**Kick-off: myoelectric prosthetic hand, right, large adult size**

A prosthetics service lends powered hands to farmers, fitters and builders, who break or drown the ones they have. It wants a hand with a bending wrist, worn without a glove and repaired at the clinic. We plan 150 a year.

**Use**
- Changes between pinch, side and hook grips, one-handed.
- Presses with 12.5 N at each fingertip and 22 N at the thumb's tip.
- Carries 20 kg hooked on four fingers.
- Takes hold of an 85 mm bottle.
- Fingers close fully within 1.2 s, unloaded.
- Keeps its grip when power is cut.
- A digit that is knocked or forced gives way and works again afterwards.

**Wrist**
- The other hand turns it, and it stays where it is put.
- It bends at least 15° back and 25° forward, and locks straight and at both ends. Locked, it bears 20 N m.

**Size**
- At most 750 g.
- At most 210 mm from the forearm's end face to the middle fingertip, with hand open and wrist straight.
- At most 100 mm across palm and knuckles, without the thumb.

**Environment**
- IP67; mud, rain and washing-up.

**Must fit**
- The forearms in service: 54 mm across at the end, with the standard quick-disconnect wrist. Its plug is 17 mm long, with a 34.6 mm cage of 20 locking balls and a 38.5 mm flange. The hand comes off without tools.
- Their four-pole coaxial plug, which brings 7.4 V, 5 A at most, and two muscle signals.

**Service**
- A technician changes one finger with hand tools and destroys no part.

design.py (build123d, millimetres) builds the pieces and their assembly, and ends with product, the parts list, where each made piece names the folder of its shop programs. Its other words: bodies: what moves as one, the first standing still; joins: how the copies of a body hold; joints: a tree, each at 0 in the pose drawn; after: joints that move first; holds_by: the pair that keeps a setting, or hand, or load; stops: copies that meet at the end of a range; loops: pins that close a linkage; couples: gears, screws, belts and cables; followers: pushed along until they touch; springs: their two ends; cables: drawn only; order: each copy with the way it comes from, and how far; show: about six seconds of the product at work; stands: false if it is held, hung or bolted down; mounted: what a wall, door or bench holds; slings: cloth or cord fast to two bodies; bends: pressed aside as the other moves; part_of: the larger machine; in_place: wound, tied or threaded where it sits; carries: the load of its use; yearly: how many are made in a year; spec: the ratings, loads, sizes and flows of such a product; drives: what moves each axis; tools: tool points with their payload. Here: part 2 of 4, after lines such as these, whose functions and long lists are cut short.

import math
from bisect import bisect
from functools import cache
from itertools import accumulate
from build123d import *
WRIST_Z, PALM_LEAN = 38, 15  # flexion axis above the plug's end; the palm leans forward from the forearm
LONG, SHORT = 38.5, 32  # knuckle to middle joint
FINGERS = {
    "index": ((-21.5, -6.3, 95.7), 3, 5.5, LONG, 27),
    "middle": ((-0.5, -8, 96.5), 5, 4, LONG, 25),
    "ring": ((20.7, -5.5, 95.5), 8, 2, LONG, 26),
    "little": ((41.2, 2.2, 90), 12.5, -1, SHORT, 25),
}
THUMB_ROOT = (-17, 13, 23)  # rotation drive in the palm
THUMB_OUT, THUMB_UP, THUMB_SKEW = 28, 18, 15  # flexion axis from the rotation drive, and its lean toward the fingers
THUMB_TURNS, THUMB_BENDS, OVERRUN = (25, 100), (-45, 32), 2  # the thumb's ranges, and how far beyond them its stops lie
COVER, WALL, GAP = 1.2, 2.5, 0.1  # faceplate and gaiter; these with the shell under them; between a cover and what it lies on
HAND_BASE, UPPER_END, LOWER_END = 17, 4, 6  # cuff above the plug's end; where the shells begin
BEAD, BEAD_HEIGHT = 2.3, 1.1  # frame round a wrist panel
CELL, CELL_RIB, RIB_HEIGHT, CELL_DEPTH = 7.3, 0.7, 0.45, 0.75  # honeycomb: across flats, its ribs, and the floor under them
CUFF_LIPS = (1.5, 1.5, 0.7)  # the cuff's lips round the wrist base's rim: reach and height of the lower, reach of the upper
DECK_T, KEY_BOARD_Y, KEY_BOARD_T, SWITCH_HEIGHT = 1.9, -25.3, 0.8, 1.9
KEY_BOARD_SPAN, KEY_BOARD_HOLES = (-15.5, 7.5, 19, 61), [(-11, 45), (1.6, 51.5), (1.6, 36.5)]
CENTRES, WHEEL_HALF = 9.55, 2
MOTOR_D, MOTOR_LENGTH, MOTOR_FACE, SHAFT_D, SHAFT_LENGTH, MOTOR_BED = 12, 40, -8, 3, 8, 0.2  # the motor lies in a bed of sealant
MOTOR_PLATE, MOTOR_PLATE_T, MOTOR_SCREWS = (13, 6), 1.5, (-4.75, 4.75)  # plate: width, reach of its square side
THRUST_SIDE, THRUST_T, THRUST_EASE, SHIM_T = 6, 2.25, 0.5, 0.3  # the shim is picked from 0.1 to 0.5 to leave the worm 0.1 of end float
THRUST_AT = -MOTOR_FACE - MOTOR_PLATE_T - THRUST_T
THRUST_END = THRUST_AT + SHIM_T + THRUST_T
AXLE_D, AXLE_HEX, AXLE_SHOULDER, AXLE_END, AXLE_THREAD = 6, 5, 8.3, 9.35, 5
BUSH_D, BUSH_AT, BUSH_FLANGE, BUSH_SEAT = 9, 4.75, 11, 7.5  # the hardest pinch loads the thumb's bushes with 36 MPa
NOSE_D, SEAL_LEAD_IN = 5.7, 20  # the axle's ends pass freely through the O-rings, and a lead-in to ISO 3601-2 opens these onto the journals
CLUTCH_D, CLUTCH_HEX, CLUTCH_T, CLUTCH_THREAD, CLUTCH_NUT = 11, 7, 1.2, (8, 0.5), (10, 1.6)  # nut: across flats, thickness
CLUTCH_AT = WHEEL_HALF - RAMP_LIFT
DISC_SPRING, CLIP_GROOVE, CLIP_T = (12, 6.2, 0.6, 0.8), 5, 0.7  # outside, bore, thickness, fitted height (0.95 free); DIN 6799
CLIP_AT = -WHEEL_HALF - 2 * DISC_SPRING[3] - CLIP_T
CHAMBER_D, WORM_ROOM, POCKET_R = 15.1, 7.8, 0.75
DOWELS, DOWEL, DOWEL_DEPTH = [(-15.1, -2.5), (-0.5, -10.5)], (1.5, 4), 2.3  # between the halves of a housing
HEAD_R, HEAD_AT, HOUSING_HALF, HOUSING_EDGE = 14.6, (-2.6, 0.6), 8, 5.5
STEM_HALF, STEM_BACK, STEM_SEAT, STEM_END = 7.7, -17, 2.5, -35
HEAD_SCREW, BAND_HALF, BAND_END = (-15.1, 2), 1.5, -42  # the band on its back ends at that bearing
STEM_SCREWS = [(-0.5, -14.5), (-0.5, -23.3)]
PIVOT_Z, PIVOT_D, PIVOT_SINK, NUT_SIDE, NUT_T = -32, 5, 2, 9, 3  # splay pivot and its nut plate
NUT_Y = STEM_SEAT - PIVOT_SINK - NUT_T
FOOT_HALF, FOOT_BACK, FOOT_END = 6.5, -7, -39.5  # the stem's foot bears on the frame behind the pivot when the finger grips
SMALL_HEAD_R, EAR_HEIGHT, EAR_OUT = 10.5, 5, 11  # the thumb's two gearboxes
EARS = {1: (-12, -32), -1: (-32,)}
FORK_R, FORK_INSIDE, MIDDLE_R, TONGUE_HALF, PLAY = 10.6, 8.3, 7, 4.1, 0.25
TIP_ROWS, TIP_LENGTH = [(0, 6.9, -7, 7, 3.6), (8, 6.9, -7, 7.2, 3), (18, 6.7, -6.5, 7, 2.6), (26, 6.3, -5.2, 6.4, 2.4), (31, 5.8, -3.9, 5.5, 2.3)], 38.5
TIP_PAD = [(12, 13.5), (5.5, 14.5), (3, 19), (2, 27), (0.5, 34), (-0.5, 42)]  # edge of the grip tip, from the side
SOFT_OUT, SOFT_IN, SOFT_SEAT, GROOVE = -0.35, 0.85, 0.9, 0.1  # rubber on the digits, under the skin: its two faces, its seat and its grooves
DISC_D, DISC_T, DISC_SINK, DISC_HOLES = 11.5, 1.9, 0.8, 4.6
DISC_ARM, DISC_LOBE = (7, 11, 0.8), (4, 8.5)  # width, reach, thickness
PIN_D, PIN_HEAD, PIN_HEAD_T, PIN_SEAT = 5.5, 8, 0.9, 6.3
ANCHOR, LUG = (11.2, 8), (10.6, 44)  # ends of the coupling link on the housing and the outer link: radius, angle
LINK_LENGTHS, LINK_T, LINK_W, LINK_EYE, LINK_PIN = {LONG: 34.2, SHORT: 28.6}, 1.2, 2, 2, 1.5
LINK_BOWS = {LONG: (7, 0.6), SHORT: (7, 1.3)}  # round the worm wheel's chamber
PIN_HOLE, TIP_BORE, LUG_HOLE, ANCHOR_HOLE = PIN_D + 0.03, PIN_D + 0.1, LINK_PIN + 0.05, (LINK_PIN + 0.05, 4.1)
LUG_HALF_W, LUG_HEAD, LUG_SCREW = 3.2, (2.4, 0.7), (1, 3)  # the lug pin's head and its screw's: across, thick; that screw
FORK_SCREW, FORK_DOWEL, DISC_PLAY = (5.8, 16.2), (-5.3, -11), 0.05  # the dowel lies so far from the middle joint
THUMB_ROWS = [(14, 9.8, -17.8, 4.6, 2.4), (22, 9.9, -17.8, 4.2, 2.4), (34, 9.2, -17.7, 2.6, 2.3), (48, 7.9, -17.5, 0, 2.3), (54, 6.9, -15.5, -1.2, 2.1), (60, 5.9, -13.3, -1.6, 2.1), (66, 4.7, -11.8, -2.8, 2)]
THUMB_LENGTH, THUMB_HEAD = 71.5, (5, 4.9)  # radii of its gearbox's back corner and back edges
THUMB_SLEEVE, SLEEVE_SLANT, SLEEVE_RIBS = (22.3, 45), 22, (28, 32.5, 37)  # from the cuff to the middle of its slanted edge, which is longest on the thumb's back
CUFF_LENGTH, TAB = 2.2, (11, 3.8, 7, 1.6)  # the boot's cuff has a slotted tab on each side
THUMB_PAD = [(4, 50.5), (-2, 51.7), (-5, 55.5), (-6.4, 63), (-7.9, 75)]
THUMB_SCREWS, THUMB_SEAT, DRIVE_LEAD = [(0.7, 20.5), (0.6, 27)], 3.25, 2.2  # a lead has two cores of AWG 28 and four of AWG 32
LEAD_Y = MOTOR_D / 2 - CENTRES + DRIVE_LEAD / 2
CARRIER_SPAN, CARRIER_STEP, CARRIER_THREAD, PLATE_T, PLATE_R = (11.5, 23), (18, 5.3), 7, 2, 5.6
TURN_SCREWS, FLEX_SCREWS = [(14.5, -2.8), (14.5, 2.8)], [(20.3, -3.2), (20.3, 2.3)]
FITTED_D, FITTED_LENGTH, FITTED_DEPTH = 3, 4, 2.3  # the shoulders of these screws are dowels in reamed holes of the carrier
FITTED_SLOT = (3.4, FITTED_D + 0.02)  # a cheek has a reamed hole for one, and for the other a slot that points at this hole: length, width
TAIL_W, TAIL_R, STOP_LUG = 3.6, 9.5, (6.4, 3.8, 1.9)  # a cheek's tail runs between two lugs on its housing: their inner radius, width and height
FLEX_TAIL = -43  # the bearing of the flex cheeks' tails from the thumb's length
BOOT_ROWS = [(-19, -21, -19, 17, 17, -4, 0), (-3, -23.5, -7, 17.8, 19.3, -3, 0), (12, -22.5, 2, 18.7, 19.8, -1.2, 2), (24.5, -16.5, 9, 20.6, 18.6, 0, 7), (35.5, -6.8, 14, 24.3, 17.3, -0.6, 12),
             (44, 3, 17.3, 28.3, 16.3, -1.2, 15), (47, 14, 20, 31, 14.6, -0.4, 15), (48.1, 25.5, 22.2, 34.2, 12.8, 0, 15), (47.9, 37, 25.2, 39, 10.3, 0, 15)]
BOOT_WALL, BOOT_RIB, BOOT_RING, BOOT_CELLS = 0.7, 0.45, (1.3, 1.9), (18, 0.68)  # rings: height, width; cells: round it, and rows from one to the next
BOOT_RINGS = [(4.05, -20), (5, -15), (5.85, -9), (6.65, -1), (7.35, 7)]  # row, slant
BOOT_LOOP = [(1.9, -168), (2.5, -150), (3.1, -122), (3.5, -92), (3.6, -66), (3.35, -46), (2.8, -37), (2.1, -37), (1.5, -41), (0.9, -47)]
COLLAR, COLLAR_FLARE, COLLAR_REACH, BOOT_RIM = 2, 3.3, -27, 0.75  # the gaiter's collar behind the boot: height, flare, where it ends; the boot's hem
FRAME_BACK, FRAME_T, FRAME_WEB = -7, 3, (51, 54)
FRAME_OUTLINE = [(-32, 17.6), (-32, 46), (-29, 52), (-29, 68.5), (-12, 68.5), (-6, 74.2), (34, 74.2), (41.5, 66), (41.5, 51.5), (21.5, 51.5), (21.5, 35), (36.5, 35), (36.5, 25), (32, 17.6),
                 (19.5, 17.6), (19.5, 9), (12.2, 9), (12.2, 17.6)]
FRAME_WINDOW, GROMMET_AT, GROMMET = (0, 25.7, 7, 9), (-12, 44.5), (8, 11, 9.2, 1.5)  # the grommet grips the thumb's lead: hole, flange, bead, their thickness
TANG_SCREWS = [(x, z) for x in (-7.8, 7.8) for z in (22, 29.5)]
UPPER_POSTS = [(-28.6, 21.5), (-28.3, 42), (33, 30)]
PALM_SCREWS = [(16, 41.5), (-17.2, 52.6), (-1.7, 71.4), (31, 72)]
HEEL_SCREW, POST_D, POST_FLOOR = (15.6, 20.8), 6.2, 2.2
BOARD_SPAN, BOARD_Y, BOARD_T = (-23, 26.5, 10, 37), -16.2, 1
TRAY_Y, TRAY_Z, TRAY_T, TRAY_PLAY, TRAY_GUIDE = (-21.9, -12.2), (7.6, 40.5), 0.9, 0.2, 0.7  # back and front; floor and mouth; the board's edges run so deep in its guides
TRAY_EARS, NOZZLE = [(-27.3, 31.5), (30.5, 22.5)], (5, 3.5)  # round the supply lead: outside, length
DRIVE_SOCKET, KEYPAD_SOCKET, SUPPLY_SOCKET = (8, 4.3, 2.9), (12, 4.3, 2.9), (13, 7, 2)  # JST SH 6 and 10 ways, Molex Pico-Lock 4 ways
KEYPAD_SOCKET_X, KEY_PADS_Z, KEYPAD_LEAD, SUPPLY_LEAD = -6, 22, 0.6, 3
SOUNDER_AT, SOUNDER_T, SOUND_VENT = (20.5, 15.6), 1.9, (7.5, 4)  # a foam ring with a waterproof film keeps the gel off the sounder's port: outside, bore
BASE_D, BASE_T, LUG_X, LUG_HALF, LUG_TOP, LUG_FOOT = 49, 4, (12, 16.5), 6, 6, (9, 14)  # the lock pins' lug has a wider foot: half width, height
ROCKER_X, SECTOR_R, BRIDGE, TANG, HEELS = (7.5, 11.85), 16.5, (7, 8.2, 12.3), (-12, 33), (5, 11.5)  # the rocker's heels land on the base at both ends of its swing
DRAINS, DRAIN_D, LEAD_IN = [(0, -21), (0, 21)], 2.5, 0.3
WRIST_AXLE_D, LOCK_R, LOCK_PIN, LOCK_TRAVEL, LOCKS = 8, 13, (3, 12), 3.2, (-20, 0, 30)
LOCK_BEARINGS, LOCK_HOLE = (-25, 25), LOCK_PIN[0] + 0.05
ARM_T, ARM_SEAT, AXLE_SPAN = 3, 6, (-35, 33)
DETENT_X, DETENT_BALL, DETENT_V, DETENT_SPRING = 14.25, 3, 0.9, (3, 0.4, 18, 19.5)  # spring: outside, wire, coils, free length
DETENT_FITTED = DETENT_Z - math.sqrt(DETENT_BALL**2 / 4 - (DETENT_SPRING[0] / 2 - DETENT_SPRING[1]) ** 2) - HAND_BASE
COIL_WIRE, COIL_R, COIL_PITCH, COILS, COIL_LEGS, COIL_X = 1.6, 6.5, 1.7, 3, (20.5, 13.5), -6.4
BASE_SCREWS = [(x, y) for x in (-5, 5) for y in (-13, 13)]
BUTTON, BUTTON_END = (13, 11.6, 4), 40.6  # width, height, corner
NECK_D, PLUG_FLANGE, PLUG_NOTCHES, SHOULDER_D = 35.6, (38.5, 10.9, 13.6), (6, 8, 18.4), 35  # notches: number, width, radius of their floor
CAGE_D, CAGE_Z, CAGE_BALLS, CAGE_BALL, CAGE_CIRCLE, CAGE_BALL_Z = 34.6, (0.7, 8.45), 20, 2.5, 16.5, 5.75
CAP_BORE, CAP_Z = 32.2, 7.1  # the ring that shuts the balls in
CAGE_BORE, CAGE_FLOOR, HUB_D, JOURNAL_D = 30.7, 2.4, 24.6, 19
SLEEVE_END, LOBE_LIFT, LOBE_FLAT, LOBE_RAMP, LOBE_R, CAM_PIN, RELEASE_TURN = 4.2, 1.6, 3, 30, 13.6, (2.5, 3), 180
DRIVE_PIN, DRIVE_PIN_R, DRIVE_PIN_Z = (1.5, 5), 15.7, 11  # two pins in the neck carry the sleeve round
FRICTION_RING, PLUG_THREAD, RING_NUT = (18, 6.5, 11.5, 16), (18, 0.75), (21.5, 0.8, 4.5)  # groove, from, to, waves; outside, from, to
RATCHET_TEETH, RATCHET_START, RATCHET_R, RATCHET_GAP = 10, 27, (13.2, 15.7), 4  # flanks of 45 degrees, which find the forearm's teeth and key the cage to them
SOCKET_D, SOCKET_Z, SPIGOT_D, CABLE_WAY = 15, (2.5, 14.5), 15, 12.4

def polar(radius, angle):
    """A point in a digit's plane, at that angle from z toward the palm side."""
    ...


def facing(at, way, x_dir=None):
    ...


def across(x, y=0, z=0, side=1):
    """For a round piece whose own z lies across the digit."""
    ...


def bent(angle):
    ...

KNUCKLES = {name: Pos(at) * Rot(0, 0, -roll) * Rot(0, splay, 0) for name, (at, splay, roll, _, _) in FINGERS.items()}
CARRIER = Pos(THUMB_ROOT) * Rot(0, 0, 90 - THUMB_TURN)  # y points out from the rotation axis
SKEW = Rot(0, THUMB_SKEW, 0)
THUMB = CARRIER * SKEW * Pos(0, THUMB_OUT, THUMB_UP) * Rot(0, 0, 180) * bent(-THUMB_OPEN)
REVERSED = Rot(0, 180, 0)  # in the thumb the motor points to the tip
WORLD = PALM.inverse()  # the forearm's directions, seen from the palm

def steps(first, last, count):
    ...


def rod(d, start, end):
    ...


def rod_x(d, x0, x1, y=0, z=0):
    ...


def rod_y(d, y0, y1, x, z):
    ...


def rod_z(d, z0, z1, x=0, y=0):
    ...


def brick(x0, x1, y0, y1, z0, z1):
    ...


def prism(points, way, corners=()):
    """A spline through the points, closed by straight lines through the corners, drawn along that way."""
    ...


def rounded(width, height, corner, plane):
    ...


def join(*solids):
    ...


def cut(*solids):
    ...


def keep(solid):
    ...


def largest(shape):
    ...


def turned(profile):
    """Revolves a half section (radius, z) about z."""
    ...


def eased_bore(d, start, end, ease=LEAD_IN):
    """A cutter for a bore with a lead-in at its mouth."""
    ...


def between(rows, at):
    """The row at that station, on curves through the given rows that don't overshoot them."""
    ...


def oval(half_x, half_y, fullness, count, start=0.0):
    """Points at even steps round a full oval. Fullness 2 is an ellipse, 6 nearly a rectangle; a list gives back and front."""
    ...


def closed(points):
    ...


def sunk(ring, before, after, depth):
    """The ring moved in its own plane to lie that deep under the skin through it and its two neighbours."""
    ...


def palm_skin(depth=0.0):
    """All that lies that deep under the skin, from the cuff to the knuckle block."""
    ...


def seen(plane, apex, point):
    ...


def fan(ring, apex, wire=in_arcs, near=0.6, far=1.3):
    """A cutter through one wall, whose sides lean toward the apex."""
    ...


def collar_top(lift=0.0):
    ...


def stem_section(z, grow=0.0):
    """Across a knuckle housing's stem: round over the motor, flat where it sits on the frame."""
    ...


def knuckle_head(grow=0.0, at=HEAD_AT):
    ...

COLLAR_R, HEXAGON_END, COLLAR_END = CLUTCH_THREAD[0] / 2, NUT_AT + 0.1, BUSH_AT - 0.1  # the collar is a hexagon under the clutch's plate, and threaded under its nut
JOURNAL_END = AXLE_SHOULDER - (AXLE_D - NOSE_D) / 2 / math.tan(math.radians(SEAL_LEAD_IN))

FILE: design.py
AXLE_NOSE = [(AXLE_D / 2 - 0.7, AXLE_END), (NOSE_D / 2, AXLE_END - 0.4), (NOSE_D / 2, AXLE_SHOULDER), (AXLE_D / 2, JOURNAL_END)]
AXLE_PROFILE = [(0, AXLE_END), *AXLE_NOSE, (AXLE_D / 2, COLLAR_END), (COLLAR_R - 0.15, COLLAR_END), (COLLAR_R, COLLAR_END - 0.15),
                (COLLAR_R, CLUTCH_AT + LEAD_IN), (COLLAR_R - LEAD_IN, CLUTCH_AT), (AXLE_D / 2, CLUTCH_AT), *((r, -z) for r, z in AXLE_NOSE[::-1]), (0, -AXLE_END)]


def make_axle():
    """Its middle hexagon and thread carry the clutch's plate and nut; the hexagons at its ends drive the digit. Tumbling rounds the edges of the O-rings' lead-ins."""
    with BuildPart() as axle:
        turned(AXLE_PROFILE)
        cut(rod_z(12, CLIP_AT, CLIP_AT + CLIP_T + 0.05).cut(rod_z(CLIP_GROOVE, -10, 10)))
        for across_flats, start, length in ((AXLE_HEX, AXLE_SHOULDER, 2), (AXLE_HEX, -AXLE_SHOULDER, -2), (CLUTCH_HEX, CLUTCH_AT, HEXAGON_END - CLUTCH_AT)):
            with BuildSketch(Plane.XY.offset(start)):
                Circle(AXLE_D)
                RegularPolygon(across_flats / 2 - 0.01, 6, major_radius=False, mode=Mode.SUBTRACT)
            extrude(amount=length, mode=Mode.SUBTRACT)
        for side in (1, -1):
            cut(rod_z(3, side * AXLE_END, side * (AXLE_END - AXLE_THREAD)), rod_z(2.5, side * AXLE_END, side * (AXLE_END - AXLE_THREAD - 1.3)))
    return axle.part


def motor_plate_face(grow=0.0):
    width, reach = MOTOR_PLATE
    with BuildSketch(mode=Mode.PRIVATE) as face:
        Rectangle(width + 2 * grow, reach + grow, align=(Align.CENTER, Align.MIN))
        fillet(face.vertices().group_by(Axis.Y)[-1], 0.5)
        with BuildLine():
            CenterArc((0, 0), width / 2 + grow, 180, 180)
            Line((-width / 2 - grow, 0), (width / 2 + grow, 0))
        make_face()
    return face.sketch


def make_motor_plate():
    """Screwed to the motor's face; its square corners sit in the housing and take the motor's torque and the worm's thrust."""
    with BuildPart() as plate:
        extrude(motor_plate_face(), MOTOR_PLATE_T, dir=(0, 0, 1))
        cut(rod_z(SHAFT_D + 0.6, 0, MOTOR_PLATE_T), *(rod_z(1.8, 0, MOTOR_PLATE_T, x) for x in MOTOR_SCREWS))
    return plate.part


def thrust_pocket():
    """The seat of both thrust blocks, on a housing's parting face: toward the palm, and along."""
    with BuildSketch(mode=Mode.PRIVATE) as face:
        with Locations((-CENTRES, THRUST_END)):
            RectangleRounded(THRUST_SIDE + 0.03, THRUST_END - MOTOR_FACE - 0.3, POCKET_R + 0.01, align=(Align.CENTER, Align.MAX))
    return face.sketch


@cache
def worm_set_room():
    """What a housing leaves free for wheel, bushes, worm, thrust blocks, motor and dowels."""
    y, wide = -CENTRES, MOTOR_PLATE[0] / 2 + 0.15
    with BuildPart() as room:
        add([rod_x(CHAMBER_D, -BUSH_AT, BUSH_AT), rod_x(BUSH_D, -12, 12), *(rod_x(BUSH_FLANGE + 0.2, side * BUSH_SEAT, side * 12) for side in (-1, 1))])
        add(rod_z(WORM_ROOM, -THRUST_AT, THRUST_AT + SHIM_T, 0, y))
        extrude(Plane.YZ * thrust_pocket(), THRUST_SIDE / 2 + 0.015, both=True)
        extrude(Pos(0, y, MOTOR_FACE) * motor_plate_face(0.15), MOTOR_PLATE_T + 0.2, dir=(0, 0, 1))
        add(brick(-wide, wide, y - 1.8, y + 1.8, MOTOR_FACE + MOTOR_PLATE_T, MOTOR_FACE + MOTOR_PLATE_T + 1.7))
        add(rod_z(MOTOR_D + 2 * MOTOR_BED, MOTOR_FACE - MOTOR_LENGTH - 0.5, MOTOR_FACE, 0, y))
    return [room.part, *(hole for at in DOWELS for hole in dowel_holes(*at))]


def dowel_holes(y, z):
    return [eased_bore(DOWEL[0], (0, y, z), (side * DOWEL_DEPTH, y, z), 0.2) for side in (-1, 1)]


def tail_lugs(first, last):
    """The stops on both sides of a thumb gearbox, for a cheek that swings between these bearings."""
    inner, width, height = STOP_LUG
    return [bent(angle + turn * OVERRUN + 180) * brick(side * (HOUSING_HALF - 1), side * (HOUSING_HALF + height), *sorted((turn * TAIL_W / 2, turn * (TAIL_W / 2 + width))), inner, TAIL_R) & rod_x(2 * TAIL_R, -15, 15)
            for angle, turn in ((first, -1), (last, 1)) for side in (-1, 1)]


def cross_screw(side, d, seat, y, z):
    """A tapping screw's way through two halves: its head sinks into the left one, and it bites in the right."""
    return [rod_x(1.9 * d + 0.2, -15, -seat, y, z), rod_x(d + 0.15, -seat, 0, y, z)] if side < 0 else [rod_x(0.8 * d, 0, seat + 1, y, z)]


def side_of(side):
    return brick(0, side * 30, -60, 60, -60, 90)


HEAD_SEAT, STEM_SCREW_SEAT = 4, 5  # under the screws' heads, from the middle


def nut_pocket():
    """For the splay pivot's nut plate. It is milled, as the stem's seat is, so the wall between them has its size."""
    with BuildSketch(mode=Mode.PRIVATE) as face:
        with Locations((NUT_Y + NUT_T, PIVOT_Z)):
            RectangleRounded(NUT_T + 0.1, NUT_SIDE + 1.8, 1.01, align=(Align.MAX, Align.CENTER))
    return face.sketch


def knuckle_housing(side):
    anchor, band_end = polar(*ANCHOR), Vector(0, *HEAD_AT) + polar(25, BAND_END)
    with BuildPart() as housing:
        add(knuckle_head())
        extrude(stem_section(STEM_END), -STEM_END - 0.5, dir=(0, 0, 1))
        add(brick(-FOOT_HALF, FOOT_HALF, FOOT_BACK, STEM_SEAT, FOOT_END, STEM_END))
        keep(side_of(side))
        cut(*worm_set_room())
        with BuildSketch(Plane.YZ):  # the coupling link's slot
            Polygon((anchor.Y - LINK_EYE - 0.3, 0), (7, 0), (14, -5), (20, 20), (anchor.Y - LINK_EYE - 0.3, 20), align=None)
            Circle(CHAMBER_D / 2 + 0.75, mode=Mode.SUBTRACT)
        extrude(amount=LINK_T / 2 + 0.2, both=True, mode=Mode.SUBTRACT)
        cut(rod_x(ANCHOR_HOLE[0], -ANCHOR_HOLE[1], ANCHOR_HOLE[1], anchor.Y, anchor.Z))
        with BuildSketch(Plane.YZ.offset(side * BAND_HALF)):  # the line beside the seam
            with Locations(HEAD_AT):
                Circle(HEAD_R + 1)
                Circle(HEAD_R - 0.2, mode=Mode.SUBTRACT)
            Polygon(HEAD_AT, (-25, -1), (-25, 25), (band_end.Y, band_end.Z), align=None, mode=Mode.INTERSECT)
        extrude(amount=side * 0.3, mode=Mode.SUBTRACT)
        cut(Pos(0, *HEAD_AT) * bent(BAND_END) * brick(0, side * BAND_HALF, -0.3, 0, HEAD_R - 0.2, HEAD_R + 1))
        cut(*cross_screw(side, 1.6, HEAD_SEAT, *HEAD_SCREW), *(way for at in STEM_SCREWS for way in cross_screw(side, 2.2, STEM_SCREW_SEAT, *at)))
        extrude(Plane.YZ * nut_pocket(), NUT_SIDE / 2 + 0.2, both=True, mode=Mode.SUBTRACT)
        cut(rod_y(3.2, -CENTRES, 0, 0, PIVOT_Z), rod_y(PIVOT_D, 0, 5, 0, PIVOT_Z))
    return housing.part


def make_knuckle_left():
    return knuckle_housing(-1)


def make_knuckle_right():
    return knuckle_housing(1)


@cache
def small_gearbox(end, corner=3, edge=0):
    """The outside of the thumb's gearboxes, as tight round the worm set as it can be.."""
    with BuildPart() as box:
        with BuildSketch(Plane.YZ) as side:
            Circle(SMALL_HEAD_R)
            Polygon((STEM_BACK, end), (STEM_SEAT, end), (STEM_SEAT, 0), (-3, SMALL_HEAD_R - 0.6), (STEM_BACK, THRUST_END + 1.2), align=None)
            fillet(side.vertices().group_by(Axis.X)[0].sort_by(Axis.Y)[-1], corner)
        extrude(amount=HOUSING_HALF, both=True)
        if edge:
            back = brick(-HOUSING_HALF - 0.01, HOUSING_HALF + 0.01, STEM_BACK - 0.01, 20, end - 10, THRUST_END + 2.6)
            keep(back.fillet(edge, [e for e in back.edges() if e.center().Y < 19 and e.center().Z > end - 9 and (e.center().Y < STEM_BACK or e.center().Z > THRUST_END)]))
    return box.part

def gearbox_half(side):
    with BuildPart() as box:
        add([small_gearbox(STEM_END), *tail_lugs(*THUMB_TURNS)])
        for z in EARS[side]:
            add([brick(0, side * EAR_OUT, STEM_BACK, STEM_BACK + EAR_HEIGHT, z - 3, z + 3), rod_y(6, STEM_BACK, STEM_BACK + EAR_HEIGHT, side * EAR_OUT, z)])
            cut(rod_y(2.8, STEM_BACK, 0, side * EAR_OUT, z))
        keep(side_of(side))
        cut(*worm_set_room())
        cut(*cross_screw(side, 1.6, HEAD_SEAT, *HEAD_SCREW), *(way for at in STEM_SCREWS for way in cross_screw(side, 2.2, STEM_SCREW_SEAT, *at)))
        cut(rod_y(1.8, STEM_SEAT - 4.8, 5, HEEL_SCREW[1] - THUMB_ROOT[2], THUMB_ROOT[0] - HEEL_SCREW[0]))
    return box.part


def make_gearbox_left():
    return gearbox_half(-1)


def make_gearbox_right():
    return gearbox_half(1)


def disc_arm(grow=0.0):
    width, reach, _ = DISC_ARM
    with BuildSketch(mode=Mode.PRIVATE) as arm:
        Circle(DISC_D / 2 + grow)
        SlotCenterPoint(((reach - width / 2) / 2, 0), (reach - width / 2, 0), width + 2 * grow)
        with PolarLocations(DISC_LOBE[1] - 3, 3, start_angle=90, angular_range=270):
            RectangleRounded(6 + 2 * grow, DISC_LOBE[0] + 2 * grow, 0.8 + grow)
        fillet(arm.vertices().filter_by(lambda v: abs(math.hypot(v.X, v.Y) - DISC_D / 2 - grow) < 0.01 and abs(v.Y) > 1), 1.6 - grow)
    return arm.sketch


def make_end_disc():
    """Takes the axle's torque into the fork by an arm and three lobes under the cheek."""
    with BuildPart() as disc:
        extrude(disc_arm(), DISC_ARM[2])
        Cylinder(DISC_D / 2, DISC_T, align=(Align.CENTER, Align.CENTER, Align.MIN))
        cut(rod_z(7.2, DISC_T - DISC_SINK, DISC_T), *(rod_z(1, -1, DISC_T, side * DISC_HOLES) for side in (-1, 1)))
        with BuildSketch():
            RegularPolygon(AXLE_HEX / 2, 6, major_radius=False)
        extrude(amount=DISC_T, mode=Mode.SUBTRACT)
    return disc.part


PIVOT_LENGTH = PIVOT_SINK + FRAME_T + 0.05
PIVOT_PROFILE = [(1.6, 0), (PIVOT_D / 2 - 0.3, 0), (PIVOT_D / 2 - 0.015, 0.3), (PIVOT_D / 2 - 0.015, PIVOT_LENGTH), (1.6, PIVOT_LENGTH)]


def make_splay_pivot():
    with BuildPart() as pivot:
        turned(PIVOT_PROFILE)
    return pivot.part


def make_nut_plate():
    """Lies in the stem; the splay screw clamps the pivot's sleeve to it."""
    with BuildPart() as plate:
        with BuildSketch():
            RectangleRounded(NUT_SIDE, NUT_SIDE, 1)
        extrude(amount=NUT_T)
        Hole(1.5)
    return plate.part


# ---- Fingers
def fork_rows(length):
    return [(0, 10.15, -FORK_R, FORK_R, 7), (8, 10.15, -10.5, 10.5, 6), (15, 9.4, -9.9, 9.9, 4), (length - 7, 7.4, -7.5, 7.7, 3.5), (length, 7.15, -MIDDLE_R, MIDDLE_R, 4.5)]


@cache
def digit_skin(digit, depth=0.0):
    """The skin of a fork (by its length), of the "tip" or of the "thumb", or what lies that deep under it."""
    if digit == "tip":
        rows, barrel, end = TIP_ROWS, MIDDLE_R, TIP_LENGTH
    elif digit == "thumb":
        rows, barrel, end = THUMB_ROWS, 0, THUMB_LENGTH
    else:
        rows, barrel, end = fork_rows(digit), FORK_R, digit + MIDDLE_R
    first, last, dome = rows[0][0], rows[-1][0], isinstance(digit, str)
    quarter = [math.radians(a) for a in (14, 28, 42, 56, 69, 82)]
    stations = [(first - (barrel - depth) * math.sin(a), 1 - 0.05 * (1 - math.cos(a)) ** 2, math.cos(a)) for a in reversed(quarter)] if barrel else []
    stations += [(z, 1, 1) for z in steps(first, last, 2 + round((last - first) / 3.2))]
    stations += [(last + (end - depth - last) * math.sin(a), math.cos(a) if dome else 1 - 0.05 * (1 - math.cos(a)) ** 2, math.cos(a)) for a in quarter]
    wires = []
    for z, narrow, low in stations:
        wide, back, front, fullness = between(rows, min(max(z, first), last))
        wires.append(closed([(u, (back + front) / 2 + v, z) for u, v in oval((wide - depth) * narrow, ((front - back) / 2 - depth) * low, fullness, 28, start=4.4)]))
    return Solid.make_loft(wires)


def from_side(points, corners):
    """A cutter right across a digit, from an outline (y, z)."""
    return prism([(-15, *p) for p in points], (30, 0, 0), [(-15, *p) for p in corners])


def sleeve_zone(length):
    start = from_side([(-14, 12.6), (-9, 14.8), (-2.4, 16), (4, 14.8), (9, 11.8), (14, 7)], [(14, 60), (-14, 60)])
    return start.cut(from_side([(-15, length - 5), (-7, length - 6.5), (0, length - 9.3), (7, length - 13.5), (15, length - 18)], [(15, 70), (-15, 70)]))


def fork_half(length, side):
    seat = side * PIN_SEAT
    with BuildPart() as fork:
        join(digit_skin(length))
        cut(sleeve_zone(length).cut(digit_skin(length, SOFT_SEAT)))
        keep(side_of(side))
        cut(knuckle_head(0.5, (-2.4, 0)))
        cut(rod_x(2 * FORK_R + 2, -FORK_INSIDE, FORK_INSIDE))
        extrude(across(side * FORK_INSIDE, side=side) * Pos(0, 0, -2) * disc_arm(DISC_PLAY), DISC_ARM[2] + 2, clean=False, mode=Mode.SUBTRACT)
        cut(rod_x(DISC_D + 0.12, -12, 12))
        with BuildSketch(Plane.YZ):  # room for the outer link's tongue and lug
            with Locations((0, length)):
                Circle(MIDDLE_R + PLAY)
            Polygon((-12, length - 3), (-3, length - 3), (2.5, length - 12), (12, length - 14.5), (12, length + 10), (-12, length + 10), align=None)
        extrude(amount=TONGUE_HALF + PLAY, both=True, clean=False, mode=Mode.SUBTRACT)
        with BuildSketch(Plane.YZ):  # the coupling link's way
            Polygon((-9.5, 8), (0.5, length - 6), (7, length - 6), (7, length - 11.9), (3, 16), (0.5, 9.5), align=None)
        extrude(amount=LINK_T / 2 + 0.2, both=True, clean=False, mode=Mode.SUBTRACT)
        cut(rod_x(PIN_HOLE, -12, 12, 0, length), rod_x(PIN_HEAD + 0.2, seat, 2 * seat, 0, length), *cross_screw(side, 2.2, STEM_SCREW_SEAT, *FORK_SCREW))
        cut(dowel_holes(FORK_DOWEL[0], length + FORK_DOWEL[1])[side > 0])
    return fork.part


def make_fork_left():
    return fork_half(LONG, -1)


def make_fork_right():
    return fork_half(LONG, 1)


def make_short_fork_left():
    return fork_half(SHORT, -1)


def make_short_fork_right():
    return fork_half(SHORT, 1)


def sleeve(length):
    """The soft band round a fork, with slanted grooves on both flanks."""
    flank = lambda z: between(fork_rows(length), z)[0] - GROOVE
    with BuildPart() as band:
        join(digit_skin(length, SOFT_OUT))
        keep(sleeve_zone(length))
        cut(digit_skin(length, SOFT_IN))
        taper = lambda z: math.degrees(math.atan((flank(z - 2) - flank(z + 2)) / 4))
        cut(*(Pos(side * flank(z), 0, z) * Rot(0, -side * taper(z), 0) * bent(-35) * brick(0, side * 2, -12, 12, -0.4, 0.4) for z in range(13, int(length) - 6, 2) for side in (-1, 1)))
    return band.part


def make_sleeve():
    return sleeve(LONG)


def make_short_sleeve():
    return sleeve(SHORT)


def pad_zone(edge):
    return from_side(edge, [(edge[0][0], edge[-1][1])])


def grip_pad(digit, edge):
    grooves = [Pos(0, edge[2][0], z) * bent(-15) * brick(-10, 10, 0.8 - (z - edge[2][1]) / 9, 12, -0.35, 0.35) for z in range(int(edge[1][1]) + 3, int(edge[-1][1]) - 5, 2)]
    with BuildPart() as pad:
        join(digit_skin(digit, SOFT_OUT))
        keep(pad_zone(edge))
        cut(*Compound(grooves).cut(digit_skin(digit, GROOVE - 0.05)).solids())
        cut(digit_skin(digit, SOFT_IN))
    return pad.part


def make_grip_tip():
    return grip_pad("tip", TIP_PAD)


def make_outer_link():
    lug = polar(*LUG)
    with BuildPart() as link:
        join(digit_skin("tip"))
        cut(pad_zone(TIP_PAD).cut(digit_skin("tip", SOFT_SEAT)))
        for side in (-1, 1):  # shoulders that clear the fork's cheeks
            with BuildSketch(Plane.YZ.offset(side * TONGUE_HALF)):
                Circle(MIDDLE_R + 0.35)
                Polygon((-10, -10), (12, -10), (12, 14.1), (-1.5, 7.2), (-5, 4.3), (-10, 4.3), align=None)
            extrude(amount=side * 6, clean=False, mode=Mode.SUBTRACT)
        join(rod_x(4.2, -LUG_HALF_W - 0.2, LUG_HALF_W + 0.2, lug.Y, lug.Z))
        cut(*(rod_x(LUG_HEAD[0] + 0.3, side * LUG_HALF_W, side * 8, lug.Y, lug.Z) for side in (-1, 1)))
        with BuildSketch(Plane.YZ):  # the coupling link's slot
            with Locations((lug.Y, lug.Z)):
                Circle(LINK_EYE + 0.35)
            Polygon((lug.Y + 4, lug.Z + 1), (lug.Y - 2, lug.Z + 1), (2.2, 1), (-3.5, -9), (12, -9), align=None)
        extrude(amount=LINK_T / 2 + 0.2, both=True, clean=False, mode=Mode.SUBTRACT)
        cut(rod_x(TIP_BORE, -8, 8), rod_x(LUG_HOLE, -8, 8, lug.Y, lug.Z))
    return link.part


def link_face(length):
    """A coupling link, flat, with its eyes on x."""
    reach = LINK_LENGTHS[length]
    with BuildSketch(mode=Mode.PRIVATE) as face:
        with BuildLine():
            FilletPolyline((0, 0), LINK_BOWS[length], (reach, 0), radius=9)
            offset(amount=LINK_W / 2)
        make_face()
        with Locations((0, 0), (reach, 0)):
            Circle(LINK_EYE)
            Circle(LINK_PIN / 2 + 0.025, mode=Mode.SUBTRACT)
    return face.sketch


def make_coupling_link():
    with BuildPart() as link:
        extrude(link_face(LONG), LINK_T, dir=(0, 0, 1))
    return link.part


def make_short_coupling_link():
    with BuildPart() as link:
        extrude(link_face(SHORT), LINK_T, dir=(0, 0, 1))
    return link.part


PIN_PROFILE = [(0, PIN_HEAD_T), (PIN_HEAD / 2 - 0.3, PIN_HEAD_T), (PIN_HEAD / 2, PIN_HEAD_T - 0.3), (PIN_HEAD / 2, 0), (PIN_D / 2, 0), (PIN_D / 2, 0.4 - 2 * PIN_SEAT), (PIN_D / 2 - 0.3, 0.1 - 2 * PIN_SEAT), (0, 0.1 - 2 * PIN_SEAT)]


def make_middle_pin():
    """A hollow barrel, tapped M4 right through, with a ring-shaped head."""
    with BuildPart() as pin:
        turned(PIN_PROFILE)
        Hole(2)
    return pin.part


# ---- Thumb
def thumb_tab(grow=0.0):
    return Solid.extrude(rounded(TAB[0] + 2 * grow, 2 * TAB[1] + 2 * grow, 1.5 + grow, Plane((-15, -7, THUMB_SLEEVE[0]), (0, 1, 0), (1, 0, 0))), (30, 0, 0))


def thumb_lug(grow=0.0):
    """The boot's tabs button over this."""
    return Solid.extrude(rounded(TAB[2] + 2 * grow, TAB[3] + 2 * grow, 0.7 + grow, Plane((-15, -7, THUMB_SLEEVE[0] + 1), (0, 1, 0), (1, 0, 0))), (30, 0, 0))


def thumb_band(start):
    """All from there to the sleeve's slanted edge."""
    return brick(-20, 20, -30, 20, start, 70).cut(Pos(0, -8, THUMB_SLEEVE[1]) * bent(SLEEVE_SLANT) * brick(-30, 30, -40, 40, 0, 50))


def thumb_half(side):
    with BuildPart() as thumb:
        join(digit_skin("thumb"))
        cut(thumb_band(0).fuse(pad_zone(THUMB_PAD)).cut(digit_skin("thumb", SOFT_SEAT)))
        join(thumb_lug() & digit_skin("thumb", -0.9))
        join(REVERSED * small_gearbox(-THUMB_ROWS[0][0] - 1, *THUMB_HEAD).fuse(*tail_lugs(*(bend - FLEX_TAIL for bend in THUMB_BENDS))))
        keep(side_of(side))
        cut(*(REVERSED * room for room in worm_set_room()))
        cut(*(way for at in ((HEAD_SCREW[0], -HEAD_SCREW[1]), *THUMB_SCREWS) for way in cross_screw(side, 1.6, THUMB_SEAT, *at)))
        cut(rod_z(DRIVE_LEAD + 0.4, 14, MOTOR_LENGTH - MOTOR_FACE, 0, LEAD_Y), rod(DRIVE_LEAD + 1.2, (0, LEAD_Y, 17), (0, 6, 10.5)))  # the motor's lead
    return thumb.part


def make_thumb_left():
    return thumb_half(-1)


def make_thumb_right():
    return thumb_half(1)


def make_thumb_pad():
    return grip_pad("thumb", THUMB_PAD)


def make_thumb_sleeve():
    ribs = [Pos(0, -6, z) * bent(SLEEVE_SLANT / 2) * brick(-15, 15, 0, 16, -0.6, 0.6) for z in SLEEVE_RIBS]
    with BuildPart() as band:
        join(digit_skin("thumb", SOFT_OUT + 0.2))
        keep(thumb_band(THUMB_SLEEVE[0]))
        join(*(Compound(ribs) & digit_skin("thumb", SOFT_OUT - 0.25)).solids())
        cut(thumb_tab())
        cut(digit_skin("thumb", SOFT_IN))
    return band.part


@cache
def boot_section(station, count=28):
    r0, z0, r1, z1, wide, shift, skew = between([(k, *row) for k, row in enumerate(BOOT_ROWS)], station)
    outer, inner, place = Vector(shift, r0, z0), Vector(shift, r1, z1), Plane(CARRIER * Rot(0, skew, 0))
    return [place.from_local_coords((outer + inner) / 2 + Vector(u, 0, 0) + (outer - inner).normalized() * v) for u, v in oval(wide, (outer - inner).length / 2, 2.4, count, start=-math.pi / 2)]


@cache
def boot_ring(station, depth, count=28):
    return sunk(*(boot_section(station + d, count) for d in (0, -0.05, 0.05)), depth)


@cache
def boot_skin(depth=0.0, past=0.0):
    """Its seam runs beside the web, on the back."""
    rings = [boot_ring(station, depth) for station in steps(0, len(BOOT_ROWS) - 1 + past, 19)]
    return Solid.make_loft([closed(ring[-2:] + ring[:-2]) for ring in rings])


def on_boot(station, bearing, height=0.0):
    """A point that high over the boot's skin, at that bearing from its outer side."""
    ring = boot_ring(round(station, 3), -height, 108)
    k, share = divmod((180 + bearing) / 360 * len(ring), 1)
    return ring[int(k) % len(ring)] * (1 - share) + ring[int(k + 1) % len(ring)] * share


def boot_middle(station):
    return (on_boot(station, 0) + on_boot(station, 180)) / 2


def boot_cells():
    """A cutter for each cell of the honeycomb that stands clear of the palm. The web between thumb and palm is plain."""
    (count, pitch), cutters = BOOT_CELLS, []
    for column, row in ((column, row) for column in range(2, count - 1) for row in range(11)):
        station, bearing = 0.4 + (row + column % 2 / 2) * pitch, 360 * column / count - 180
        points = [on_boot(station + v * pitch / 2, bearing + u * 60 / count) for u, v in ((4, 0), (2, 1), (-2, 1), (-4, 0), (-2, -1), (2, -1))]
        if station + pitch / 2 > len(BOOT_ROWS) - 1.1 or all(palm_skin().is_inside(p) for p in points):
            continue
        plane = Plane(on_boot(station, bearing), z_dir=(points[0] - points[3]).cross(points[1] + points[2] - points[4] - points[5]))
        cell = Wire.make_polygon([seen(plane, boot_middle(station), p) for p in points]).offset_2d(-CELL_RIB / 2, kind=Kind.INTERSECTION)
        cutters.append(fan([edge @ 0 for edge in cell.order_edges()], boot_middle(station), Wire.make_polygon, 0.75, 1.15))
    return cutters


def boot_hoop(station, slant):
    """A ring of the boot, which leans across it."""
    plane = Plane(boot_middle(station), z_dir=(on_boot(station, 90) - on_boot(station, -90)).cross(on_boot(station, 0) - on_boot(station, 180)))
    slab = Solid.make_cylinder(27, BOOT_RING[1], plane.offset(-BOOT_RING[1] / 2)).rotate(Axis(plane.origin, on_boot(station, 0) - plane.origin), slant)
    return largest((slab & boot_skin(-BOOT_RING[0])).cut(collar_top(GAP)))


def boot_loop():
    places = [between([(k, *row) for k, row in enumerate(BOOT_LOOP)], t) for t in steps(0, len(BOOT_LOOP) - 1, 2 * len(BOOT_LOOP) - 1)]
    path, sections = [on_boot(*at) for at in places], []
    for k, at in enumerate(places):
        up = on_boot(*at, 1) - path[k]
        aside = (path[min(k + 1, len(path) - 1)] - path[max(k - 1, 0)]).cross(up).normalized()
        sections.append(Wire.make_polygon([path[k] + aside * u * BOOT_RING[1] + up.normalized() * v for u, v in ((-0.6, -0.3), (0.6, -0.3), (0.35, BOOT_RING[0] + 0.1), (-0.35, BOOT_RING[0] + 0.1))]))
    return largest(Solid.make_loft(sections).cut(palm_skin(-BEAD_HEIGHT - GAP)))


def make_thumb_boot():
    """Ribbed cover over both thumb joints."""
    with BuildPart() as cuff:
        join(digit_skin("thumb", -1.2))
        keep(brick(-20, 20, -30, 20, THUMB_SLEEVE[0] - CUFF_LENGTH, THUMB_SLEEVE[0]).fuse(thumb_tab() & brick(-20, 20, -30, 20, THUMB_SLEEVE[0] - 1, 40)))
        cut(thumb_lug(GAP))
    with BuildPart() as raised:
        join(boot_skin(0, 0.02))
        join(*(boot_hoop(*ring) for ring in BOOT_RINGS))
        join(boot_loop())
        join(*(boot_skin(-BOOT_RIM) & palm_skin(-RIB_HEIGHT)).solids())
    with BuildPart() as boot:
        join(boot_skin(-BOOT_RIB))
        cut(*boot_cells())
        join(raised.part)
        cut(boot_skin(BOOT_WALL, 0.05).fuse(palm_skin(COVER)))
        join(THUMB * cuff.part.cut(digit_skin("thumb", SOFT_IN)))
    return largest(boot.part)


def carrier_section(y, top=None):
    """The carrier across its length: flat above and below, its sides skewed."""
    lean, wide = math.tan(math.radians(THUMB_SKEW)), AXLE_SHOULDER / math.cos(math.radians(THUMB_SKEW))
    corners = [Vector(side * wide + up * AXLE_SHOULDER * lean, y, up * AXLE_SHOULDER) for side, up in ((-1, -1), (1, -1), (1, 1), (-1, 1))]
    return corners if top is None else corners[:2] + [(SKEW * Pos(side * AXLE_SHOULDER, y, top)).position for side in (1, -1)]


def make_carrier():
    """Joins the thumb's two axles, through four cheek plates.."""
    with BuildPart() as block:
        extrude(Face(Wire.make_polygon(carrier_section(CARRIER_SPAN[0]))), CARRIER_STEP[0] - CARRIER_SPAN[0], dir=(0, 1, 0))
        extrude(Face(Wire.make_polygon(carrier_section(*CARRIER_STEP))), CARRIER_SPAN[1] - CARRIER_STEP[0], dir=(0, 1, 0))
        for d, start in ((1.6, 0), (2, AXLE_SHOULDER - CARRIER_THREAD), (FITTED_D - 0.2, AXLE_SHOULDER - FITTED_DEPTH - 0.5), (FITTED_D, AXLE_SHOULDER - FITTED_DEPTH)):
            cut(*(rod_z(d, side * start, side * 10, x, y) for y, x in TURN_SCREWS for side in (-1, 1)), *(SKEW * rod_x(d, side * start, side * 10, y, z) for y, z in FLEX_SCREWS for side in (-1, 1)))
    return block.part


def cheek_slot(holes):
    """Takes up the scatter of the two screws' distance; its flanks bear the axle's torque."""
    (x0, y0), (x1, y1) = holes
    with BuildSketch(mode=Mode.PRIVATE) as slot:
        with Locations((x1, y1)):
            SlotOverall(*FITTED_SLOT, rotation=math.degrees(math.atan2(y1 - y0, x1 - x0)))
    return slot.sketch


def cheek_face(holes, bearing):
    """Its tail points along that bearing from the axle."""
    with BuildSketch(mode=Mode.PRIVATE) as face:
        with BuildLine():
            CenterArc((0, 0), PLATE_R, 0, 360)
            for at in holes:
                CenterArc(at, 3, 0, 360)
        make_hull()
        RectangleRounded(TAIL_R, TAIL_W, 0.5, rotation=bearing, align=(Align.MIN, Align.CENTER))
        RegularPolygon(AXLE_HEX / 2, 6, major_radius=False, mode=Mode.SUBTRACT)
        with Locations(holes[0]):
            Circle(FITTED_D / 2, mode=Mode.SUBTRACT)
        add(cheek_slot(holes), mode=Mode.SUBTRACT)
    return face.sketch


FLEX_HOLES = [(z - THUMB_UP, THUMB_OUT - y) for y, z in FLEX_SCREWS]


def make_turn_cheek():
    with BuildPart() as cheek:
        extrude(cheek_face(TURN_SCREWS, 180), PLATE_T, dir=(0, 0, 1))
    return cheek.part


def make_flex_cheek():
    with BuildPart() as cheek:
        extrude(cheek_face(FLEX_HOLES, FLEX_TAIL), PLATE_T, dir=(0, 0, 1))
    return cheek.part


# ---- Frame and electronics
def pivot_point(name, y):
    return (KNUCKLES[name] * Pos(0, y, PIVOT_Z)).position


def shelf_line(lift):
    """The knuckle bar's stepped section: a seat under each stem, rolled with its finger."""
    points = []
    for name, (_, _, roll, _, _) in FINGERS.items():
        middle = pivot_point(name, STEM_SEAT + lift)
        left, right = {"index": (-9, 8.5), "middle": (-8.5, 5.3 if lift else 7.8), "ring": (-11.5 if lift else -8.9, 4.8 if lift else 6.8), "little": (-11.5 if lift else -9.1, 8)}[name]
        points += [(middle.X + d, middle.Y - d * math.tan(math.radians(roll))) for d in (left, right)]
    return points


def shelf_y(x, lift):
    line = shelf_line(lift)
    return max(y0 + (y1 - y0) * (min(max(x + d, x0), x1) - x0) / (x1 - x0) for (x0, y0), (x1, y1) in zip(line, line[1:]) for d in (-POST_D / 2, POST_D / 2) if x0 <= x + d <= x1)


def frame_taps():
    """Tapped holes of the frame: across, along, thread."""
    ears = [(THUMB_ROOT[0] - z, THUMB_ROOT[2] + side * EAR_OUT, 2.5) for side, zs in EARS.items() for z in zs]
    return ears + [(x, z, 2) for x, z in UPPER_POSTS + PALM_SCREWS + TRAY_EARS]


def frame_face():
    with BuildSketch(mode=Mode.PRIVATE) as face:
        Polygon(*FRAME_OUTLINE, align=None)
        fillet(face.vertices(), 3)
        with Locations(FRAME_WINDOW[:2]):
            RectangleRounded(*FRAME_WINDOW[2:], 3.2, mode=Mode.SUBTRACT)
        with Locations(GROMMET_AT):
            Circle(GROMMET[0] / 2, mode=Mode.SUBTRACT)
    return face.sketch


def bar_face(web=False):
    """The knuckle bar from its end; the web behind it reaches down to the plate."""
    back, front = shelf_line(0), shelf_line(FRAME_T)
    with BuildSketch(mode=Mode.PRIVATE) as face:
        with BuildLine():
            under = FilletPolyline(*([(back[0][0], FRAME_BACK), (back[5][0], FRAME_BACK), *back[5:]] if web else back), radius=2.1)
            over = FilletPolyline(*front, radius=2.1)
            Line(under @ 0, over @ 0)
            Line(under @ 1, over @ 1)
        make_face()
    return face.sketch


def make_frame():
    with BuildPart() as frame:
        add(brick(-40, 50, FRAME_BACK, FRAME_BACK + FRAME_T, 0, FRAME_WEB[0]))
        extrude(Pos(0, 0, FRAME_WEB[0]) * bar_face(web=True), FRAME_WEB[1] - FRAME_WEB[0], dir=(0, 0, 1))
        extrude(Pos(0, 0, FRAME_WEB[1]) * bar_face(), 25, dir=(0, 0, 1))
        extrude(Plane.XZ * frame_face(), 20, both=True, mode=Mode.INTERSECT)
        cut(*(KNUCKLES[name] * rod_y(PIVOT_D, 0, 8, 0, PIVOT_Z) for name in FINGERS), *(rod_y(d, -10, 10, x, z) for x, z, d in frame_taps()))
        with Locations(*(facing((x, FRAME_BACK + FRAME_T, z), (0, 1, 0)) for x, z in TANG_SCREWS)):
            CounterSinkHole(1.7, 3.4, FRAME_T + 1, 90)
    return frame.part


def board_face(span, holes=(), d=0.0):
    """A board lies with its own x across the palm and its own y along it."""
    x0, x1, z0, z1 = span
    with BuildSketch(mode=Mode.PRIVATE) as face:
        with Locations(((x0 + x1) / 2, (z0 + z1) / 2)):
            RectangleRounded(x1 - x0, z1 - z0, 2)
        for at in holes:
            with Locations(at):
                Circle(d / 2, mode=Mode.SUBTRACT)
    return face.sketch


def make_main_board():
    with BuildPart() as board:
        extrude(board_face(BOARD_SPAN), BOARD_T)
    return board.part


def make_key_board():
    with BuildPart() as board:
        extrude(board_face(KEY_BOARD_SPAN, KEY_BOARD_HOLES, 1.8), KEY_BOARD_T)
    return board.part


def tray_body(wall=0.0):
    """The tray's outside, or what lies inside its wall; its corners follow the upper shell."""
    reach = TRAY_PLAY + TRAY_T - wall
    return brick(BOARD_SPAN[0] - reach, BOARD_SPAN[1] + reach, TRAY_Y[0] + wall, TRAY_Y[1] - wall, TRAY_Z[0] + wall, TRAY_Z[1] + wall) & palm_skin(WALL + TRAY_PLAY + wall)


def make_board_tray():
    """A pocket that is shut on five sides. The main board slides in at its mouth, which points at the fingers; the gel is poured there, with the palm upright."""
    (x0, x1, z0, _), lead_y, sole = BOARD_SPAN, BOARD_Y + SUPPLY_SOCKET[2] / 2, FRAME_BACK - POST_FLOOR
    with BuildPart() as pocket:
        join(tray_body(TRAY_T))
        for edge, inward in ((x0, 1), (x1, -1)):
            guide = brick(edge - inward, edge + inward * TRAY_GUIDE, BOARD_Y - BOARD_T - 1.1, TRAY_Y[1], 0, TRAY_Z[1] - 2)
            cut(guide.cut(brick(-40, 40, BOARD_Y - BOARD_T - TRAY_PLAY, BOARD_Y + GAP, z0, 50)))
    with BuildPart() as tray:
        join(tray_body())
        join(rod_z(NOZZLE[0], TRAY_Z[0] - NOZZLE[1], TRAY_Z[0], 0, lead_y))
        for (x, z), edge in zip(TRAY_EARS, (x0, x1)):
            add([rod_y(5, sole, FRAME_BACK, x, z), brick(x, edge, sole, FRAME_BACK, z - 2.5, z + 2.5), brick(edge - 1, edge + 1, TRAY_Y[1] - 0.5, FRAME_BACK, z - 2.5, z + 2.5)], clean=False)
            cut(rod_y(2.3, sole, 0, x, z))
        cut(pocket.part)
        cut(rod_z(SUPPLY_LEAD + GAP, 0, z0, 0, lead_y), rod_y(SOUND_VENT[1], BOARD_Y, 0, *SOUNDER_AT))
    return tray.part


# ---- Wrist
def lock_pins():
    """Where the lock pins lie, from the flexion axis."""
    return [polar(LOCK_R, 180 - bearing) for bearing in LOCK_BEARINGS]


def lock_holes():
    """Where they meet the rocker, at each of its three settings."""
    return [polar(LOCK_R, 180 - PALM_LEAN - angle) for angle in sorted({bearing + lock for bearing in LOCK_BEARINGS for lock in LOCKS})]


def coil_legs(turn):
    """The line of each leg of a centring spring: across, toward the palm."""
    return [(turn * x, turn * COIL_R) for x in (COIL_X, COIL_X + COILS * COIL_PITCH)]

def make_wrist_base():
    axis_z = WRIST_Z - HAND_BASE
    with BuildPart() as base:
        Cylinder(BASE_D / 2, BASE_T, align=(Align.CENTER, Align.CENTER, Align.MIN))
        with BuildSketch():
            with GridLocations(sum(LUG_X), 0, 2, 1):
                RectangleRounded(LUG_X[1] - LUG_X[0], 2 * LUG_HALF, 1)
        extrude(amount=axis_z + LUG_TOP)
        with BuildSketch():
            with Locations((-sum(LUG_X) / 2, 0)):
                RectangleRounded(LUG_X[1] - LUG_X[0], 2 * LUG_FOOT[0], 1)
        extrude(amount=LUG_FOOT[1])
        cut(rod_z(BASE_D + 1, 0, CUFF_LIPS[1]).cut(rod_z(BASE_D - 2 * CUFF_LIPS[0], 0, BASE_T)))
        cut(eased_bore(SPIGOT_D, (0, 0, 0), (0, 0, BASE_T)), eased_bore(WRIST_AXLE_D, (-LUG_X[1], 0, axis_z), (20, 0, axis_z)))
        cut(*(eased_bore(LOCK_HOLE, (-LUG_X[1], p.Y, axis_z + p.Z), (0, p.Y, axis_z + p.Z)) for p in lock_pins()))
        cut(rod_z(DETENT_BALL + 0.2, -1, axis_z, DETENT_X), *(rod_z(COIL_WIRE + 0.1, -1, 10, *coil_legs(turn)[0]) for turn in (1, -1)))
        cut(*(rod_z(d, -1, BASE_T + 1, *at) for d, places in ((3, BASE_SCREWS), (DRAIN_D, DRAINS)) for at in places))
    return base.part


def rocker_face():
    """The rocker from the side: lock sector, a heel at each end of it, bridge, and the tang for the frame."""
    drop = WRIST_Z - HAND_BASE - BASE_T - 0.03
    flat = lambda p: (p.Y, p.Z)
    rim = [flat(polar(SECTOR_R, 180 - PALM_LEAN - lock)) for lock in LOCKS]
    back, front = ([flat((bent(-PALM_LEAN - lock) * Pos(0, side * y, -drop)).position) for y in HEELS] for lock, side in ((LOCKS[0], -1), (LOCKS[-1], 1)))
    with BuildSketch(mode=Mode.PRIVATE) as face:
        with BuildLine():
            ThreePointArc(*rim)
            Polyline(rim[2], *front, (BRIDGE[0], 4), (BRIDGE[0], BRIDGE[2]), (FRAME_BACK, BRIDGE[2]), (FRAME_BACK, TANG[1]), (TANG[0], TANG[1]), (TANG[0], 6), *back[::-1], rim[0])
        make_face()
        fillet(face.vertices().filter_by(lambda v: 0 < v.Y < BRIDGE[2] + 1 and not (v.X > 0 and v.Y > 10)), 3.1)
        fillet(face.vertices().filter_by(lambda v: min(math.dist((v.X, v.Y), toe) for toe in (back[1], front[1])) < 0.01), 1)
    return face.sketch


def make_rocker():
    with BuildPart() as rocker:
        extrude(Plane.YZ * rocker_face(), ROCKER_X[1], both=True)
        cut(brick(-ROCKER_X[0], ROCKER_X[0], -25, 25, -25, BRIDGE[1]), eased_bore(WRIST_AXLE_D, (-ROCKER_X[1], 0, 0), (20, 0, 0)))
        cut(*(eased_bore(LOCK_HOLE, (-ROCKER_X[1], p.Y, p.Z), (0, p.Y, p.Z), 0.2) for p in lock_holes()))
        cut(*(rod_y(3, -15, FRAME_BACK, x, z) for x, z in TANG_SCREWS))
        cut(*(WORLD * rod_z(COIL_WIRE + 0.1, WRIST_Z, WRIST_Z + COIL_LEGS[1] + 0.5, *coil_legs(turn)[1]) for turn in (1, -1)))
    return rocker.part


ARM_X = -LUG_X[1] - ARM_T
WRIST_AXLE_PROFILE = [(0, AXLE_SPAN[0]), (ARM_SEAT / 2 - 0.5, AXLE_SPAN[0]), (ARM_SEAT / 2 - 0.05, AXLE_SPAN[0] + 0.5), (ARM_SEAT / 2 - 0.05, ARM_X - 0.5), (ARM_SEAT / 2 + 0.015, ARM_X), (ARM_SEAT / 2 + 0.015, -LUG_X[1]),
                      (WRIST_AXLE_D / 2 - 0.4, -LUG_X[1]), (WRIST_AXLE_D / 2 - 0.02, 0.4 - LUG_X[1]), (WRIST_AXLE_D / 2 - 0.02, AXLE_SPAN[1] - 0.5), (WRIST_AXLE_D / 2 - 0.5, AXLE_SPAN[1]), (0, AXLE_SPAN[1])]


def make_wrist_axle():
    """The flexion axle, which also slides to work the lock. Two grooves take the detent ball."""
    with BuildPart() as axle:
        turned(WRIST_AXLE_PROFILE)
        for z in (DETENT_X, DETENT_X + LOCK_TRAVEL):
            r = WRIST_AXLE_D / 2
            revolve(Face(Wire.make_polygon([(r, 0, z - DETENT_V), (r - 0.5, 0, z - DETENT_V + 0.5), (r - 0.5, 0, z + DETENT_V - 0.5), (r, 0, z + DETENT_V)])), Axis.Z, mode=Mode.SUBTRACT)
    return axle.part


def lock_arm_face():
    with BuildSketch(mode=Mode.PRIVATE) as face:
        with BuildLine():
            CenterArc((0, 0), 6, 0, 360)
            for p in lock_pins():
                CenterArc((p.Z, p.Y), 3.6, 0, 360)
        make_hull()
        Circle(ARM_SEAT / 2, mode=Mode.SUBTRACT)
        with Locations(*((p.Z, p.Y) for p in lock_pins())):
            Circle(LOCK_PIN[0] / 2 - 0.01, mode=Mode.SUBTRACT)
    return face.sketch


def make_lock_arm():
    with BuildPart() as arm:
        extrude(lock_arm_face(), ARM_T, dir=(0, 0, 1))
    return arm.part


def make_lock_button():
    length = BUTTON_END - LUG_X[1] - LOCK_TRAVEL
    with BuildPart() as button:
        with BuildSketch():
            RectangleRounded(BUTTON[1], BUTTON[0], BUTTON[2])
        extrude(amount=length)
        chamfer(button.faces().sort_by(Axis.Z)[-1].edges(), 0.6)
        with BuildSketch(Plane.XY.offset(length).rotated((0, 0, 30))):
            with GridLocations(1.7, 0, 7, 1):
                Rectangle(0.6, 20)
        extrude(amount=-0.4, mode=Mode.SUBTRACT)
        cut(rod_z(WRIST_AXLE_D + 0.05, 0, AXLE_SPAN[1] - LUG_X[1] - LOCK_TRAVEL))
    return button.part


def make_centring_spring():
    """A torsion spring round the flexion axle, with one leg down in the base and one up in the rocker."""
    path = Edge.make_helix(COIL_PITCH, COILS * COIL_PITCH, COIL_R)
    with BuildPart() as spring:
        with BuildSketch(Plane(path @ 0, z_dir=(0, 1, 0))):
            Circle(COIL_WIRE / 2)
        sweep(path=path, is_frenet=True)
        join(rod(COIL_WIRE, path @ 0, path @ 0 - Vector(0, COIL_LEGS[0], 0)), rod(COIL_WIRE, path @ 1, path @ 1 + Vector(0, COIL_LEGS[1], 0)))
    return spring.part


def tube(outside, bore, length):
    with BuildPart(mode=Mode.PRIVATE) as part:
        add(rod_z(outside, 0, length))
        if bore:
            Hole(bore / 2)
    return part.part


def make_detent_spring():
    return tube(DETENT_SPRING[0], DETENT_SPRING[0] - 2 * DETENT_SPRING[1], DETENT_FITTED)


# ---- Plug
PLUG_PROFILE = [(CABLE_WAY / 2, HAND_BASE + 2), (SPIGOT_D / 2 - 0.4, HAND_BASE + 2), (SPIGOT_D / 2 - 0.02, HAND_BASE + 1.6), (SPIGOT_D / 2 - 0.02, HAND_BASE), (NECK_D / 2, HAND_BASE), (NECK_D / 2, PLUG_FLANGE[2] + LEAD_IN),
                (NECK_D / 2 - LEAD_IN, PLUG_FLANGE[2]), (JOURNAL_D / 2 - 0.025, PLUG_FLANGE[2]), (JOURNAL_D / 2 - 0.025, RING_NUT[2] + 0.2), (JOURNAL_D / 2 - 0.2, RING_NUT[2]), (PLUG_THREAD[0] / 2, RING_NUT[2]),
                (PLUG_THREAD[0] / 2, RING_NUT[1] + 0.4), (PLUG_THREAD[0] / 2 - 0.4, RING_NUT[1]), (CABLE_WAY / 2, RING_NUT[1])]
PLUG_GROOVES = [(FRICTION_RING[0], FRICTION_RING[1] - 0.1, FRICTION_RING[2] + 0.1), (PLUG_THREAD[0] - 1.1, RING_NUT[2] - 1.2, RING_NUT[2])]  # for the friction ring, and the thread's relief
SOCKET_SEAT, DRIVE_PINS, DRIVE_PIN_HOLE = SOCKET_D + 0.05, [(-DRIVE_PIN_R, 0), (DRIVE_PIN_R, 0)], (DRIVE_PIN[0] + 0.05, DRIVE_PIN_Z + DRIVE_PIN[1])


def make_plug_body():
    """Its stem turns in the ball cage's hub, and carries the hand's bending moment over the hub's length."""
    with BuildPart() as plug:
        turned(PLUG_PROFILE)
        cut(*(rod_z(JOURNAL_D + 1, *ends).cut(rod_z(d, 0, 20)) for d, *ends in PLUG_GROOVES), eased_bore(SOCKET_SEAT, (0, 0, RING_NUT[1]), (0, 0, SOCKET_Z[1])))
        with Locations(*(facing((x, y, PLUG_FLANGE[2]), (0, 0, -1)) for x, y in BASE_SCREWS)):
            CounterSinkHole(1.7, 3.4, BASE_T, 90)
        cut(*(rod_z(DRIVE_PIN_HOLE[0], DRIVE_PIN_Z, DRIVE_PIN_HOLE[1], *at) for at in DRIVE_PINS))
    return plug.part


HUB_TOP, NUT_ROOM = PLUG_FLANGE[2] - 0.05, (RING_NUT[0] / 2 + 0.15, RING_NUT[2] + 0.05)
CAGE_OUTSIDE = [(HUB_D / 2 - LEAD_IN, HUB_TOP), (HUB_D / 2, HUB_TOP - LEAD_IN), (HUB_D / 2, CAGE_Z[1]), (CAP_BORE / 2 + 0.03, CAGE_Z[1]), (CAP_BORE / 2 + 0.03, CAP_Z), (CAGE_D / 2, CAP_Z)]
CAGE_UNDERSIDE = [(RATCHET_R[1], 0), (RATCHET_R[1], CAGE_Z[0]), (CAGE_D / 2 - 0.3, CAGE_Z[0]), (CAGE_D / 2, CAGE_Z[0] + 0.3)]
CAGE_RECESS = [(RATCHET_R[0], 0), (RATCHET_R[0], CAGE_Z[0]), (NUT_ROOM[0], CAGE_Z[0]), NUT_ROOM, (JOURNAL_D / 2, NUT_ROOM[1])]
CAGE_JOURNAL = [(JOURNAL_D / 2 + 0.5, HUB_TOP), (JOURNAL_D / 2, HUB_TOP - 0.8)]
POCKET_D, POCKET_IN = CAGE_BALL + 0.1, CAGE_BORE / 2 - 0.3
CAM_SEAT, CAM_HOLE = Rot(0, 0, RELEASE_TURN) * Pos(LOBE_R, 0, SLEEVE_END - CAM_PIN[1]), CAM_PIN[0] + 0.04
